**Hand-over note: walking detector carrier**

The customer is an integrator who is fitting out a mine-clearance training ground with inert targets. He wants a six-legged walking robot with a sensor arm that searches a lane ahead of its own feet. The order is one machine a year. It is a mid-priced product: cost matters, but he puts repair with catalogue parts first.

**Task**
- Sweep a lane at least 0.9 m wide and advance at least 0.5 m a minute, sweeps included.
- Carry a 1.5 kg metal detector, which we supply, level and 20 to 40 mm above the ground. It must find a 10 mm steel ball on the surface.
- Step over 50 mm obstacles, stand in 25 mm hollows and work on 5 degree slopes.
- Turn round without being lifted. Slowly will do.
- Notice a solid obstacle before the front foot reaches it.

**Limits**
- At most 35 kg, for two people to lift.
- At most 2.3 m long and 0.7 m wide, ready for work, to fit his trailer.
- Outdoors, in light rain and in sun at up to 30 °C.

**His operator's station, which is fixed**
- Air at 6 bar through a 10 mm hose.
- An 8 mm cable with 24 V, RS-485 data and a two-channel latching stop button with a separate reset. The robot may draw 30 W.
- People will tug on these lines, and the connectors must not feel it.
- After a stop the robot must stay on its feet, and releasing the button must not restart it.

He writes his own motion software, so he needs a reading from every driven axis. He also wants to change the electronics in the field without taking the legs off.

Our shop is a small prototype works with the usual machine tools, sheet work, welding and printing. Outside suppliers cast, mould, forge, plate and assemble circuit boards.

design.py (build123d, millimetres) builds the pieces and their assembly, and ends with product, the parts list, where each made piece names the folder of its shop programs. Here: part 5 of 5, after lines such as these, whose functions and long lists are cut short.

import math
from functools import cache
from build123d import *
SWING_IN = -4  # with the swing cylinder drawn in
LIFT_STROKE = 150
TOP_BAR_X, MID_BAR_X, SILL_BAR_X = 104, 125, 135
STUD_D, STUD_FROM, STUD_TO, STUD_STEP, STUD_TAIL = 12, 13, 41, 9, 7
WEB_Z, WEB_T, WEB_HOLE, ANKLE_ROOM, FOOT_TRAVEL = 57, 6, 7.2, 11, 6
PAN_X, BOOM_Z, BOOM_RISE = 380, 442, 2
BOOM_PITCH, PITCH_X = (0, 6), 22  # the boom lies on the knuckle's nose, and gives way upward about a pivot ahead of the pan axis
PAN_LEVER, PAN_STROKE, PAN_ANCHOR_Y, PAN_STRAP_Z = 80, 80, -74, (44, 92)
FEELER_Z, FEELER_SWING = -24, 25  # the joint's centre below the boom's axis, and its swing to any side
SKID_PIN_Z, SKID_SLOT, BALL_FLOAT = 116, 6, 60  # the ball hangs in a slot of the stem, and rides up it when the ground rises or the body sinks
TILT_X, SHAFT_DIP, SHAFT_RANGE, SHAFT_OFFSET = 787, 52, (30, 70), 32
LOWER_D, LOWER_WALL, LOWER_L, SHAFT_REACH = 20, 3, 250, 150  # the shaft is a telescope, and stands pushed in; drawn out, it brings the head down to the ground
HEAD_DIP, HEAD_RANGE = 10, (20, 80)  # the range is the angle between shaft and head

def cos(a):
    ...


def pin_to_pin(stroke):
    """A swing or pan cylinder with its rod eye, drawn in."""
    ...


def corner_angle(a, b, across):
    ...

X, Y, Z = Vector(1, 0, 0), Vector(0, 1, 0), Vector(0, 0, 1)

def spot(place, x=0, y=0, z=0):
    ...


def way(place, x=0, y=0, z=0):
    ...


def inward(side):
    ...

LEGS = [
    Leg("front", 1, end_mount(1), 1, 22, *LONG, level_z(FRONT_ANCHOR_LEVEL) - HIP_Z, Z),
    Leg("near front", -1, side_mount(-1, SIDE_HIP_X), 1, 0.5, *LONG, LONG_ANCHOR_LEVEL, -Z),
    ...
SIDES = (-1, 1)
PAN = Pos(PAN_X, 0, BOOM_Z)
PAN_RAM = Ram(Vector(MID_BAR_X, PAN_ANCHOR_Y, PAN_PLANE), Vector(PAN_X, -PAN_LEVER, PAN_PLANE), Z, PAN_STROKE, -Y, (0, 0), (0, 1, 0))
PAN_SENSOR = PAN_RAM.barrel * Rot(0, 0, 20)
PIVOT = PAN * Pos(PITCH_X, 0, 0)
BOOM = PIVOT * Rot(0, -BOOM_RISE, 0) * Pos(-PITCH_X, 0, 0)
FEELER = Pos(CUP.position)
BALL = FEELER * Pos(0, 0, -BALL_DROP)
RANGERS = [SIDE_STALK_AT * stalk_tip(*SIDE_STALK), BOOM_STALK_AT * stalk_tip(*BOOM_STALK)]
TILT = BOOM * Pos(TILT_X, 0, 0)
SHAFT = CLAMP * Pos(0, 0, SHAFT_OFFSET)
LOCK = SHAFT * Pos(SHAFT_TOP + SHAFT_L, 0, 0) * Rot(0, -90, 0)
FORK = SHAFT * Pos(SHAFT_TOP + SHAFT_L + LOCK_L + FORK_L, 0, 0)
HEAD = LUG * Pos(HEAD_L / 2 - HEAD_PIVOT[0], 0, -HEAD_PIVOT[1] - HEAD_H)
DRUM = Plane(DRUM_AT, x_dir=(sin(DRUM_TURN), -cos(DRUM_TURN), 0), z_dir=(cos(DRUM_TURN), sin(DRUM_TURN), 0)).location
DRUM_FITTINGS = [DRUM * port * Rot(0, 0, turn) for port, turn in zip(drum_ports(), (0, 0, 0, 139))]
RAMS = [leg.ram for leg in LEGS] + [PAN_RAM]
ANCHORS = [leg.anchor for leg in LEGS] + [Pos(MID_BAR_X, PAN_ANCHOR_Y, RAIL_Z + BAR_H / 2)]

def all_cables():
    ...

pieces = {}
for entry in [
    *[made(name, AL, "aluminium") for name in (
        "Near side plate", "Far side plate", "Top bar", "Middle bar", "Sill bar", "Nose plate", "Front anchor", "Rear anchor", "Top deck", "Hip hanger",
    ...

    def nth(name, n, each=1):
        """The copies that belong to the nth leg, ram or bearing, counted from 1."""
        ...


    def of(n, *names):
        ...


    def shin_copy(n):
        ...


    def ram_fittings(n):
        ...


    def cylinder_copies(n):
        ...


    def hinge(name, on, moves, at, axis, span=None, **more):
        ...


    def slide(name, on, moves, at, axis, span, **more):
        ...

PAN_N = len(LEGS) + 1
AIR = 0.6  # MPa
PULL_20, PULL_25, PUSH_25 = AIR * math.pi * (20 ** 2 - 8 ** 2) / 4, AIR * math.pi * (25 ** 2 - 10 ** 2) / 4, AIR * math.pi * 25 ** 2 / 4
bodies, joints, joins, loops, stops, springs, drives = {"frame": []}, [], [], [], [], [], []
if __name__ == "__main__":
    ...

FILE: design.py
    for n, leg in enumerate(LEGS, 1):
        upper, lower, stud, foot_body = (f"{leg.name} {part}" for part in ("leg", "shin", "stud", "foot"))
        down = way(leg.upper, z=-1)
        bodies[upper] = [*of(n, "Hip shaft", "Hip key", "Bearing spacer", "Hip clip", "Hip nut", "Potentiometer shaft", "Hip block", "Nose block", "Top block", "Lever collar", "Upper tube",
                             "Tube cap", "Guide sleeve", "Guide wiper", "Oiler", "Top screw", "Lift cylinder", "Lift sensor", "Nose nut", "Lever pin", "Lever washer"),
                         *nth("Bearing inner ring", n, 2), *nth("Lift bush", n, 2), *nth("Guide key", n, 2),
                         *nth("Clamp screw", n, 7)[:5], *nth("Set screw", n, 5)[:3], *nth("Check valve", n, 2), *nth("Lift strap", n, 2)]
        bodies[lower] = [*of(n, "Lift rod", "Lift rod nut", "Floating joint", "Shin plug", "Yoke", "Guide rod", "Ankle", "Guide bush", "Wiper", "Foot switch", "Switch nut", "Foot spring"),
                        shin_copy(n), *nth("Clamp screw", n, 7)[5:], *nth("Set screw", n, 5)[3:]]
        bodies[stud] = of(n, "Ball stud", "Stud screw")
        bodies[foot_body] = of(n, "Foot", "Foot cap", "Sole")
        joints += [
            hinge(f"{leg.name} swing", "frame", upper, leg.hip.position, way(leg.hip, y=-leg.out), [SWING_IN - leg.swing, leg.swing_out - leg.swing]),
            slide(f"{leg.name} lift", upper, lower, leg.cylinder.position, down, [-leg.run, LIFT_STROKE - leg.run]),
            slide(f"{leg.name} touch", lower, stud, leg.ankle.position, down, [0, FOOT_TRAVEL], holds_by="load", after={f"{leg.name} lift": -20}),
            {"name": f"{leg.name} swivel", "type": "ball", "on": stud, "moves": foot_body, "at": leg.foot.position, "axis": -down, "slack": True},
        ]
        stops += [{"joint": f"{leg.name} touch", "at": 0, "between": of(n, "Ball stud", "Ankle")}, {"joint": f"{leg.name} touch", "at": FOOT_TRAVEL, "between": of(n, "Stud screw", "Ankle")}]
        stops += [{"joint": f"{leg.name} lift", "at": end, "between": of(n, "Lift rod", "Lift cylinder")} for end in (-leg.run, LIFT_STROKE - leg.run)]
        springs.append({"copy": f"Foot spring-{n}", "from": [stud, spot(leg.ankle, z=STUD_TO)], "to": [lower, spot(leg.ankle, z=WEB_Z)]})
        drives += [{"joint": f"{leg.name} swing", "by": list(cylinder_copies(n)), "rated": int(PULL_20 * leg.lever * cos(28) / 1000), "peak": int(PULL_20 * leg.lever / 1000), "speed": 30},
                   {"joint": f"{leg.name} lift", "by": of(n, "Lift cylinder", "Lift rod"), "rated": int(PULL_25), "peak": int(PUSH_25), "speed": 200}]
        joins += [[f"{a}-{n}", f"{b}-{n}", how] for a, b, how in (
            ("Hip block", "Upper tube", "clamp"), ("Nose block", "Upper tube", "clamp"), ("Nose block", "Guide sleeve", "clamp"), ("Lever collar", "Guide sleeve", "clamp"),
            ("Top block", "Upper tube", "clamp"), ("Top block", "Lift cylinder", "clamp"), ("Yoke", "Guide rod", "clamp"),
            ("Tube cap", "Upper tube", "press"), ("Guide wiper", "Guide sleeve", "press"), ("Oiler", "Guide sleeve", "press"), ("Guide bush", "Ankle", "press"),
            ("Wiper", "Ankle", "press"), ("Foot cap", "Foot", "glue"), ("Sole", "Foot", "glue"))]
        joins += [[copy, f"Guide sleeve-{n}", how] for name, how in (("Lift bush", "press"), ("Guide key", "glue")) for copy in nth(name, n, 2)] + [[f"Yoke-{n}", shin_copy(n), "clamp"]]
        joins += [[strap, other, "tie"] for strap in nth("Lift strap", n, 2) for other in of(n, "Lift sensor", "Lift cylinder")]

    for n, (ram, name, driven) in enumerate(zip(RAMS, [leg.name for leg in LEGS] + ["pan"], [f"{leg.name} leg" for leg in LEGS] + ["turret"]), 1):
        barrel, rod = cylinder_copies(n)
        bodies[f"{name} barrel"] = [barrel, *ram_fittings(n), *(["Pan sensor-1", *nth("Pan strap", 1, 2)] if n == PAN_N else [])]
        bodies[f"{name} rod"] = [rod, *of(n, "Eye nut", "Rod eye")]
        joints += [hinge(f"{name} anchor", "frame", f"{name} barrel", ram.anchor, ram.axis),
                   slide(f"{name} stroke", f"{name} barrel", f"{name} rod", ram.pin, way(ram.barrel, z=-1), [-ram.run, ram.stroke - ram.run])]
        loops.append({"between": [f"{name} rod", driven], "at": ram.pin, "axis": ram.axis})
        joins += [[inner, f"Hip shaft-{n}" if n < PAN_N else "Pan shaft-1", "press"] for inner in nth("Bearing inner ring", n, 2)]

    pan_base = math.hypot(PAN_X - MID_BAR_X, PAN_ANCHOR_Y)
    pan_range = [corner_angle(PAN_LEVER, pan_base, pin_to_pin(PAN_STROKE) + run) - corner_angle(PAN_LEVER, pan_base, pin_to_pin(PAN_STROKE) + PAN_RAM.run) for run in (0, PAN_STROKE)]
    head_angle = SHAFT_DIP - HEAD_DIP
    bodies["turret"] = [*of(1, "Pan shaft", "Pan lever", "Pan washer", "Pan nut", "Pan key", "Knuckle", "Knuckle washer", "Knuckle screw"), *nth("Pitch bush", 1, 2),
                        *of(PAN_N, "Bearing spacer", "Lever pin", "Lever washer"), *nth("Bearing inner ring", PAN_N, 2)]
    bodies["boom"] = [*of(1, "Boom", "Boom stalk", "Boom stalk screw", "Boom ranger", "Ranger hood", "Pitch sleeve", "Pitch bolt", "Pitch nut", "Feeler cup", "Feeler plug", "Feeler switch", "Tip plug"),
                      "Pitch switch-1", *nth("Switch nut", 4, 2), *nth("Pitch washer", 1, 2), *nth("Cup screw", 1, 2), *nth("Boom grommet", 1, 3), *nth("Plug screw", 1, 2)]
    bodies["stem"] = of(1, "Feeler stud", "Feeler buffer", "Stem flange", "Stem")
    bodies["ball"] = of(1, "Skid collar", "Skid bolt", "Ball top", "Ball bottom")
    bodies["shaft"] = [*of(1, "Shaft clamp", "Shaft bolt", "Wing nut", "Detector shaft", "Detector case", "Detector board", "Case gasket", "Detector lid", "Shaft lock", "Lock screw"),
                       *nth("Shaft washer", 1, 2), *nth("Clamp washer", 1, 2), *nth("Sealing washer", 1, 2), *nth("Case clip", 1, 2), *nth("Shaft screw", 1, 3), *nth("Case screw", 1, 2), *nth("Card screw", 1, 4), *nth("Lid screw", 1, 4),
                       *nth("Case gland", 1, 2)]
    bodies["lower shaft"] = [*of(1, "Lower shaft", "Shaft fork", "Head bolt", "Head nut"), *nth("Fork washer", 1, 2)]
    bodies["head"] = [*of(1, "Head lug", "Head shell", "Head sole", "Transmit coil", "Head gland", "Balance screw"), *nth("Receive coil", 1, 2)]
    joints += [
        hinge("pan", "frame", "turret", PAN.position, Z, pan_range),
        {"name": "feeler", "type": "ball", "on": "boom", "moves": "stem", "at": FEELER.position, "axis": Z, "range": [-FEELER_SWING, FEELER_SWING], "holds_by": "load"},
        slide("shaft reach", "shaft", "lower shaft", LOCK.position, way(SHAFT, x=1), [0, SHAFT_REACH], holds_by=["Lock screw-1", "Lower shaft-1"]),
        slide("ball float", "stem", "ball", spot(BALL, z=SKID_PIN_Z), Z, [0, BALL_FLOAT], holds_by="load"),
        # The frame carries the boom. Ground that meets the head lifts it off the knuckle's nose, and the pitch switch reports that.
        hinge("boom pitch", "turret", "boom", PIVOT.position, -Y, list(BOOM_PITCH), holds_by="load"),
        hinge("shaft tilt", "boom", "shaft", TILT.position, Y, [end - SHAFT_DIP - BOOM_RISE for end in SHAFT_RANGE], holds_by=["Clamp washer-1", "Tip plug-1"]),
        hinge("head tilt", "lower shaft", "head", FORK.position, -Y, [end - head_angle for end in HEAD_RANGE], holds_by=["Fork washer-1", "Head lug-1"]),
    ]
    stops += [{"joint": joint["name"], "at": end, "between": pair} for joint, pair in zip(joints[-4:], (of(1, "Skid bolt", "Stem"), of(1, "Boom", "Knuckle"), of(1, "Shaft clamp", "Tip plug"), of(1, "Head lug", "Shaft fork")))
              for end in joint["range"]]
    stops += [{"joint": "shaft reach", "at": 0, "between": of(1, "Shaft fork", "Shaft lock")}, {"joint": "shaft reach", "at": SHAFT_REACH, "between": of(1, "Lower shaft", "Lock screw")}]
    drives.append({"joint": "pan", "by": list(cylinder_copies(PAN_N)), "rated": int(PULL_20 * PAN_LEVER * cos(30) / 1000), "peak": int(PULL_20 * PAN_LEVER / 1000), "speed": 30})
    joins += [[f"{a}-1", f"{b}-1", how] for a, b, how in (
        ("Feeler plug", "Feeler cup", "glue"), ("Box gasket", "Box cover", "glue"), ("Ranger hood", "Boom ranger", "glue"), ("Stem", "Stem flange", "glue"), ("Skid collar", "Ball top", "glue"),
        ("Ball bottom", "Ball top", "glue"), ("Shaft clamp", "Detector shaft", "clamp"), ("Shaft fork", "Lower shaft", "glue"), ("Head lug", "Head shell", "glue"),
        ("Head sole", "Head shell", "glue"), ("Transmit coil", "Head sole", "glue"), ("Shaft lock", "Detector shaft", "glue"), ("Case gasket", "Detector case", "glue"))]
    for names, other, how in ((nth("Receive coil", 1, 2), "Head sole-1", "glue"), (nth("Case clip", 1, 2), "Detector shaft-1", "clamp"), (nth("Pan strap", 1, 2), "Pan cylinder-1", "tie"),
                              (nth("Pan strap", 1, 2), "Pan sensor-1", "tie"), (nth("Box insert", 1, 8), "Box shell-1", "press"), (nth("Stirrup nut", 1, 2), "Stirrup-1", "press"),
                              (nth("Pitch bush", 1, 2), "Knuckle-1", "press"), (nth("Boom grommet", 1, 3), "Boom-1", "snap"), (nth("Floor grommet", 1, 5), "Floor-1", "snap")):
        joins += [[name, other, how] for name in names]

    # ------------------------------------------------------------ order of assembly
    # Threads in metal without a lock nut or a patch are set with medium thread locker; the box screws and the wing nut stay free.
    def put(copies, source=None, travel=40, **more):
        step = {"put": [copies] if isinstance(copies, str) else copies, **more}
        return step if source is None else {**step, "from": source, "travel": travel}

    def group(name, steps, source=None, travel=0, **more):
        return [{"group": name, "steps": steps}, put(f"@{name}", source, travel, **more)]

    def bearing(n, k):
        return [nth("Bearing inner ring", n, 2)[k], nth("Bearing outer ring", n, 2)[k]]

    def hip_steps(n):
        leg = LEGS[n - 1]
        axis = way(leg.housing, z=1)
        spindle = [put(f"Hip shaft-{n}"), put(f"Hip key-{n}", way(leg.shaft, x=1), 10), put(bearing(n, 0), axis, 50), put(f"Bearing spacer-{n}", axis), put(bearing(n, 1), axis), put(f"Hip clip-{n}", way(leg.shaft, x=-1), 25)]
        return [*group(f"hip {n}", [put(f"Bearing housing-{n}"), *group(f"spindle {n}", spindle, axis, 95), put(f"Preload washer-{n}", axis, 15)], -axis, 30),
                *group(f"angle sensor {n}", [put(f"Hip cover-{n}"), put(of(n, "Potentiometer", "Potentiometer shaft"), axis, 25)], axis, 20),
                put(nth("Housing screw", n, 4), axis, 25)]

    def leg_steps(n):
        leg, screws, dogs, bushes = LEGS[n - 1], nth("Clamp screw", n, 7), nth("Set screw", n, 5), nth("Lift bush", n, 2)
        up, out, across = way(leg.upper, z=1), way(leg.upper, y=-1), way(leg.upper, x=1)
        level = {"turn": {"at": leg.foot.position, "axis": Z.cross(up).normalized(), "angle": math.degrees(math.acos(up.Z))}}
        foot_steps = [put(f"Ball stud-{n}"), put(f"Foot cap-{n}", up, 85, **level), put(f"Foot-{n}", -Z, 20), put(f"Sole-{n}", -Z, 10)]
        ankle_steps = [put(f"Ankle-{n}"), put(f"Guide bush-{n}", -up, 30), put(f"Wiper-{n}", -up, 10), put(f"Foot spring-{n}", -up, 50), *group(f"foot {n}", foot_steps, -up, 60),
                       put(f"Stud screw-{n}", up, 40), put(f"Foot switch-{n}", way(leg.ankle, x=-1), 15), put(f"Switch nut-{n}", way(leg.ankle, x=-1), 20)]
        shin_steps = [put(shin_copy(n)), put(f"Yoke-{n}", up, 150), put(f"Shin plug-{n}", up, 25), put(f"Floating joint-{n}", up, 25), put(f"Guide rod-{n}", up, 30),
                      put(dogs[3:], across, 15), put(screws[5:], across, 30), *group(f"ankle {n}", ankle_steps, -up, 25)]
        sleeve_steps = [put(f"Guide sleeve-{n}"), put(bushes[0], up, 45), put(bushes[1], -up, 28), put(f"Guide wiper-{n}", -up, 10),
                        *[put(key, across * s, 10) for key, s in zip(nth("Guide key", n, 2), (1, -1))]]
        return [put(f"Nose block-{n}"), *group(f"sleeve {n}", sleeve_steps, -up, 40), put(dogs[1], -out, 15), put(f"Upper tube-{n}", up, 30), put(screws[2:4], -out, 30),
                put(f"Lever collar-{n}", -up, 155), put([dogs[2], f"Oiler-{n}"], across, 15), put(screws[4], out, 30), put(f"Hip block-{n}", up, 110), put(dogs[0], -out, 15), put(screws[:2], out, 30),
                put(of(n, "Lift cylinder", "Lift rod"), up, 290), put(f"Nose nut-{n}", -up, 230), put(f"Lift rod nut-{n}", -up, 30),
                put(f"Lift sensor-{n}", way(leg.sensor, x=1)), put(nth("Lift strap", n, 2), in_place="tied"), put(f"Top block-{n}", up, 20), put(f"Top screw-{n}", across, 35),
                put(f"Tube cap-{n}", up, 15),
                put(nth("Check valve", n, 2)[0], way(leg.ports[0], z=1), 15), put(nth("Check valve", n, 2)[1], up, 15), *group(f"shin {n}", shin_steps, -up, 360),
                put(f"Lever washer-{n}", -out, 10)]

    def ram_steps(n):
        ram = RAMS[n - 1]
        steps = [put(list(cylinder_copies(n))), put(f"Eye nut-{n}", way(ram.barrel, z=-1), 25), put(f"Rod eye-{n}", way(ram.barrel, z=-1), 25)]
        if n == PAN_N:
            return steps + [put("Pan sensor-1", way(PAN_SENSOR, x=1)), put(nth("Pan strap", 1, 2), in_place="tied")]
        return steps + [put(ram_fittings(n)[n == 1:], way(ram.ports[0], z=1), 15)]  # the check valve at the front cylinder's nose would not pass the middle bar

    def anchor_steps(n, source=None, travel=0, **more):
        """Puts a swing or pan cylinder on its anchor."""
        axis = way(ANCHORS[n - 1], z=1)
        return [put(f"Anchor spacer-{n}", axis, 12), *group(f"ram {n}", ram_steps(n), source, travel, **more), put(f"Anchor pin-{n}", axis, 40)]

    def hang_steps(n, with_ram, leave=None):
        """Slides a leg onto its hip shaft, with or without its swing cylinder."""
        out = way(LEGS[n - 1].hip, y=-1)
        pin, path = put(f"Lever pin-{n}", -out, 26), [out * 50, leave or out * 150]
        if not with_ram:
            return [*group(f"leg {n}", leg_steps(n), path=path), put(f"Hip nut-{n}", out, 40), put(f"Lever pin-{n}", path=[out * -26, Z * -45, out * -40, Z * -300])]
        return [put(f"Anchor spacer-{n}", out, 12), *group(f"leg {n}", [*leg_steps(n), *group(f"ram {n}", ram_steps(n), -out, 20), pin], path=path),
                put(f"Hip nut-{n}", out, 40), put(f"Anchor pin-{n}", out, 40)]

    def side_steps(side):
        k, inner = (side + 3) // 2, inward(side)
        steps = [put("Far side plate-1" if side > 0 else "Near side plate-1"), *hip_steps(1 + k), *hip_steps(4 + k), put(f"Sensor junction-{k}", inner), put(nth("Junction screw", k, 2), inner)]
        return steps + [put("Front anchor-1" if side > 0 else "Rear anchor-1", inner), put(nth("Anchor screw", 3 - k, 2), -inner)]

    def bar_screws(*bars):
        return [put([f"Bar screw-{2 * bar + k}" for bar in bars], -inward(side)) for k, side in enumerate(SIDES, 1)]

    drum_axis, normal, along, head_up, boom_up = way(DRUM, z=1), way(SHAFT, z=1), way(SHAFT, x=1), way(HEAD, z=1), way(BOOM, z=1)
    deck_steps = [put("Top deck-1"), put(nth("Hip hanger", 1, 2), -Z), put(nth("Hanger screw", 1, 4), Z), *hip_steps(1), *hip_steps(4)]
    receiver_steps = [put("Stirrup-1"), put(nth("Stirrup nut", 1, 2), -Z, 10), put("Receiver-1", -Z, 110), put("Receiver screw-1", -drum_axis), put("Receiver screw-2", drum_axis),
                      *[put(name, way(place, z=1), 15) for name, place in zip(["Inlet fitting-1", *nth("Hose elbow", 1, 2)], DRUM_FITTINGS)]]
    box_steps = [put("Box shell-1"), put(nth("Box insert", 1, 8), -Z, 12)]
    sockets, plugs = ([*nth(f"Trunk {half}", 1, 4), *nth(f"Lead {half}", 1, 2), f"Tether {half}-1"] for half in ("socket", "plug"))
    stack_steps = [put("Box cover-1"), put("Box gasket-1", Z, 10), put(sockets, -Z, 15), put(nth("Socket nut", 1, 7), Z, 12),
                   put(nth("Low spacer", 1, 4), Z, 20), put(nth("Stack screw", 1, 4), -Z), put("Power board-1", Z), put(nth("High spacer", 1, 4), Z, 10),
                   put("Control board-1", Z), put(nth("High spacer", 2, 4), Z, 10), put("Control board-2", Z), put(nth("Board screw", 1, 4), Z, 10)]
    floor_steps = [put("Floor-1"), put(nth("Floor grommet", 1, 5), -Z, 10), put(nth("Sill bar", 1, 2), -Z), put(nth("Floor screw", 1, 4), Z), *group("box", box_steps, Z, 20), put(nth("Ear screw", 1, 4), -Z),
                   put(["Near manifold-1", *[f"Valve-{k}" for k in range(1, 7)]], -X, 160), put(["Far manifold-1", *[f"Valve-{k}" for k in range(7, 14)]], -X, 160),
                   put(nth("Manifold screw", 1, 4), -Z), put("Tether saddle-1", -Z), put(nth("Saddle screw", 1, 2), -Z)]
    spindle_steps = [put("Pan shaft-1"), put("Pan key-1", X, 10), put(bearing(PAN_N, 1), Z, 80), put(f"Bearing spacer-{PAN_N}", Z, 70), put(bearing(PAN_N, 0), Z, 50)]
    pan_steps = [put(f"Bearing housing-{PAN_N}"), *group("pan spindle", spindle_steps, -Z, 90), put(f"Preload washer-{PAN_N}", -Z, 70)]
    knuckle_steps = [put("Knuckle-1"), put("Pitch bush-1", -Y, 15), put("Pitch bush-2", Y, 15), put("Pitch sleeve-1", -Y, 40)]
    cup_steps = [put("Feeler cup-1"), put("Feeler stud-1", boom_up, 80, turn={"at": FEELER.position, "axis": -Y, "angle": BOOM_RISE}),
                 *group("feeler switch", [put("Feeler plug-1"), put("Feeler switch-1", boom_up, 15), put(f"Switch nut-{PAN_N}", boom_up, 20)], boom_up, 45)]
    ball_steps = [put("Ball top-1"), put("Ball bottom-1", -Z, 20), put("Skid collar-1", Z)]

    boom_steps = [put("Boom-1"), *group("knuckle", knuckle_steps, -way(BOOM, x=1), 115), put("Pitch washer-1", -Y, 10), put("Pitch bolt-1", -Y, 60), put("Pitch washer-2", Y, 20),
                  put("Pitch nut-1", Y, 20), put(nth("Boom grommet", 1, 2), -boom_up, 10), put(["Boom grommet-3", "Pitch switch-1"], boom_up, 10), put(f"Switch nut-{PAN_N + 1}", boom_up, 20),
                  *group("boom ranger", [put("Boom stalk-1"), put("Boom ranger-1", way(RANGERS[1], z=1), 15), put("Ranger hood-1", way(RANGERS[1], z=1), 15)], -boom_up, 20),
                  put("Boom stalk screw-1", boom_up, 65), *group("feeler joint", cup_steps, -boom_up, 55), put(nth("Cup screw", 1, 2), boom_up, 15),
                  *group("stem", [put("Stem flange-1"), put("Stem-1", -Z), put("Feeler buffer-1", Z, 25)], -Z, 20), *group("ball", ball_steps, -Z, 65), put("Skid bolt-1", Y, 20),
                  put("Tip plug-1", way(BOOM, x=1)), put("Plug screw-1", -Y), put("Plug screw-2", Y)]
    head_steps = [put("Head shell-1"), put("Head lug-1", head_up, 15), *group("coils", [put("Head sole-1"), *[put(name, head_up) for name in ("Receive coil-1", "Transmit coil-1", "Receive coil-2")]], -head_up, 40),
                  put(["Head gland-1", "Balance screw-1"], head_up, 25)]
    shaft_steps = [put("Detector shaft-1"), put("Shaft lock-1", along, 20), *group("telescope", [put("Lower shaft-1"), put("Shaft fork-1", along, 20)], along, 250), put("Lock screw-1", Y, 20),
                   put("Case clip-2", -along, 160), put("Case clip-1", -along, 110), put("Shaft clamp-1", -along, 70),
                   put(nth("Shaft screw", 1, 3), Y), put("Detector case-1", -Y), put(nth("Sealing washer", 1, 2), -Y), put(nth("Case screw", 1, 2), -Y, 50), put("Detector board-1", -Y), put(nth("Card screw", 1, 4), -Y),
                   put("Case gland-1", -along, 15), put("Case gland-2", along, 15), put("Case gasket-1", -Y, 10), put("Detector lid-1", -Y), put(nth("Lid screw", 1, 4), -Y),
                   put(nth("Fork washer", 1, 2), along, 30), *group("head", head_steps, along, 40), put("Head bolt-1", -Y), put("Head nut-1", Y, 15), put(nth("Clamp washer", 1, 2), -normal, 35)]
    order = [
        *group("far side", side_steps(1)), put(nth("Top bar", 1, 2), inward(1)), bar_screws(0, 1)[1],
        *group("near side", side_steps(-1), -inward(-1), 60), bar_screws(0, 1)[0],
        *group("deck", deck_steps, Z, 90), put(nth("Deck screw", 1, 4), Z),
        put(nth("Stirrup spacer", 1, 2), -Z, 25), *group("receiver", receiver_steps, -Z, 400), put(nth("Stirrup screw", 1, 2), Z),
        *group("pan drive", [put("Middle bar-1"), *anchor_steps(PAN_N, Z, 30), put(ram_fittings(PAN_N), Z, 15)], -Z, 250),
        put(nth("Middle bar screw", 1, 2), -inward(-1)), put(nth("Middle bar screw", 2, 2), -inward(1)),
        *hang_steps(1, True, X * 500), put(ram_fittings(1)[0], path=[way(RAMS[0].ports[0], z=1) * 8, Y * -25, Z * -300]), *anchor_steps(4, way(RAMS[3].barrel, z=-1), 300), *hang_steps(4, False, X * -300),
        *anchor_steps(2, way(LEGS[1].hip, y=-1), 100), *anchor_steps(3, way(LEGS[2].hip, y=-1), 100), *hang_steps(5, True), *hang_steps(6, True), *hang_steps(2, False), *hang_steps(3, False),
        *group("side ranger", [put("Side stalk-1"), put("Side ranger-1", way(RANGERS[0], z=1), 15)], -inward(-1), 150), put("Side stalk screw-1", path=[inward(-1) * 22, X * -30, Z * 60, Y * -300]), put("Drain elbow-1", -Z, 300),
        *group("floor", floor_steps, -Z, 200), *bar_screws(2, 3),
        *group("service unit", [put("Regulator-1"), put("Dump valve-1", X, 10), put("Air coupling-1", -X, 10)], X, 130), put(nth("Regulator screw", 1, 2), -inward(-1)),
        *group("nose", [put("Nose plate-1"), *group("pan bearing", pan_steps, Z, 70), put("Pan cover-1", -Z, 65), put(nth("Housing screw", PAN_N, 4), -Z)], X, 100),
        put(nth("Nose screw", 1, 2), -inward(-1)), put(nth("Nose screw", 2, 2), -inward(1)),
        put(f"Lever washer-{PAN_N}", Z, 10), put("Pan lever-1", Z), put("Pan washer-1", Z, 20), put("Pan nut-1", Z, 20), put(f"Lever pin-{PAN_N}", -Z, 26),
        *group("boom", boom_steps, -Z, 50), put("Knuckle washer-1", -Z, 20), put("Knuckle screw-1", -Z, 30),
        *group("detector", shaft_steps, normal, 60), put("Shaft washer-1", -Y, 10), put("Shaft bolt-1", -Y, 55), put("Shaft washer-2", Y, 20), put("Wing nut-1", Y, 25),
        *group("boards", stack_steps, -Z, 130), put(nth("Box screw", 1, 4), -Z, 15), put(plugs, -Z, 15), put("Drain cock-1", path=[Z * -20, Y * -400]),
    ]

    TRIPODS = (("front", "near rear", "far rear"), ("rear", "near front", "far front"))
    # How far outward from its hip each foot stands in the middle of a stride. The feet stand forward, so that either tripod keeps the boom's weight well inside it.
    MID_REACH, STRIDE, STEP_UP = (255, 220, 220, 40, 32, 32), 100, 70
    # It turns by opposite strides of its two sides, on the four side feet drawn close together: the lightly loaded rear pair skids, and the end feet hover as catches.
    TURN_REACH, TURN_STRIDE, HOVER = (255, 130, 130, 40, 5, 5), 40, 10
    SCAN_DIP = 56  # the shaft's slope when the head is let down

    def footing(leg, reach, forward, raised):
        swing = leg.swing_to(reach + forward * (1 if leg.hip.position.X > 0 else -1))
        return {f"{leg.name} swing": round(swing - leg.swing, 1), f"{leg.name} lift": round(leg.run_to_ground(swing) - leg.run - 2 - raised, 1)}

    def stance(phase, raised):
        """phase 1: the first tripod is forward and the second back."""
        move = {}
        for leg, reach in zip(LEGS, MID_REACH):
            tripod = int(leg.name in TRIPODS[1])
            move |= footing(leg, reach, STRIDE / 2 * phase * (1 - 2 * tripod), STEP_UP * (raised == tripod))
        return move

    def turning(phase):
        """phase 1: the near feet are forward and the far feet back."""
        move = {}
        for leg, reach in zip(LEGS, TURN_REACH):
            move |= footing(leg, reach, 0, HOVER) if leg.end else footing(leg, reach, -leg.side * phase * TURN_STRIDE / 2, 0)
        return move

    head_down = {"shaft reach": SHAFT_REACH, "shaft tilt": SCAN_DIP - SHAFT_DIP, "head tilt": HEAD_DIP + SCAN_DIP - SHAFT_DIP}
    show = [{"move": {**turning(1), **head_down, "pan": 0}, "seconds": 0.9}, {"move": turning(-1), "seconds": 0.7}]
    show += [{"move": stance(phase, raised), "seconds": 0.5} for phase, raised in ((0, 1), (-1, None), (0, 0), (1, None), (0, 1), (-1, None))]
    show += [{"move": {"pan": pan}, "seconds": seconds} for pan, seconds in ((28, 0.7), (-28, 1.3), (0, 0.7))]

    product = {
        "name": "AMRU-2 six-legged electro-pneumatic demining walker",
        "yearly": 1,
        "pieces": pieces, "bodies": bodies, "joins": joins, "joints": joints, "stops": stops, "loops": loops, "springs": springs, "drives": drives,
        # Supply: 24 V, 2 A from the operator's station through the tether to the power board (1.6 A fuse, 3 A reverse diode).
        # Rails: 24 V 0.5 A for sensors and detector; 24 V 0.7 A for the valve coils and the dump valve, behind the stop relays; 5 V 0.1 A from the power board's regulator.
        # Stop: the operator's latching button opens two channels of the tether, one to 24 V and one to 0 V. Each holds a force-guided relay, and the two lie in series in the coil rail.
        # Once dropped, they stay so until the reset button is pressed, which works only if both have dropped. Both controllers read the coil rail, forget their set points
        # when it fails, and wait for a start command. The dump valve shuts the supply and vents receiver and terminals. The legs' valves centre and vent the pilots, so that
        # the check valves trap the air that carries the load at that moment; a button on each lets it out by hand. The pan valve traps its air too.
        # Trapped air is a spring and no brake: when the load shifts, the controllers hold the height by the lift sensors, and the ball rides up its stem.
        # The controllers' watchdogs drop the coils if the data link fails.
        # Drives: each control board switches the 14 coils of one valve terminal (ULN2803A, 42 mA a coil) through a multicore; two tubes run from each valve to its cylinder.
        # It pulses each valve until that axis's sensor reads the set point.
        # Inputs: every sensor takes 24 V from one of two distributors, whose trunks reach the control boards; there each line has a divider, a filter and a clamp diode.
        # Sockets 1 to 8 (0 to 10 V, to the converter): three potentiometers and three lift sensors on each side; near, both rangers; far, the pan sensor, and 8 stays free for the detector.
        # Sockets 9 to 12 (24 V switches): three foot switches on each side; near, the feeler switch; far, the pitch switch. Feeler and pitch switch open on a touch, as a broken lead does.
        # Tilt: each control board carries a two-axis inclinometer; on a slope of more than 5 degrees the robot moves one leg at a time.
        # Detector: the board in the case on the shaft drives the transmit coil and reads both receive coils; its lead brings 24 V from the upper, far side's control board and takes 0 to 10 V back.
        # Data: RS-485 in the tether links both control boards with the operator's computer. Every cable to the box ends in a keyed M12 plug under its cover.
        # Air: 6 bar through the tether's hose, a quick coupling, the filter regulator, the dump valve and the receiver to both terminals.
        "cables": all_cables(),
        "tools": [{"on": "Tip plug-1", "at": TILT.position, "payload_kg": 1.5}],
        "balances": True, "order": order, "show": show,
        "spec": {"grams": 25000, "volts": 24, "watts": 30, "loads": [{"in": "Receiver-1", "bar": 10 * AIR}]},
    }
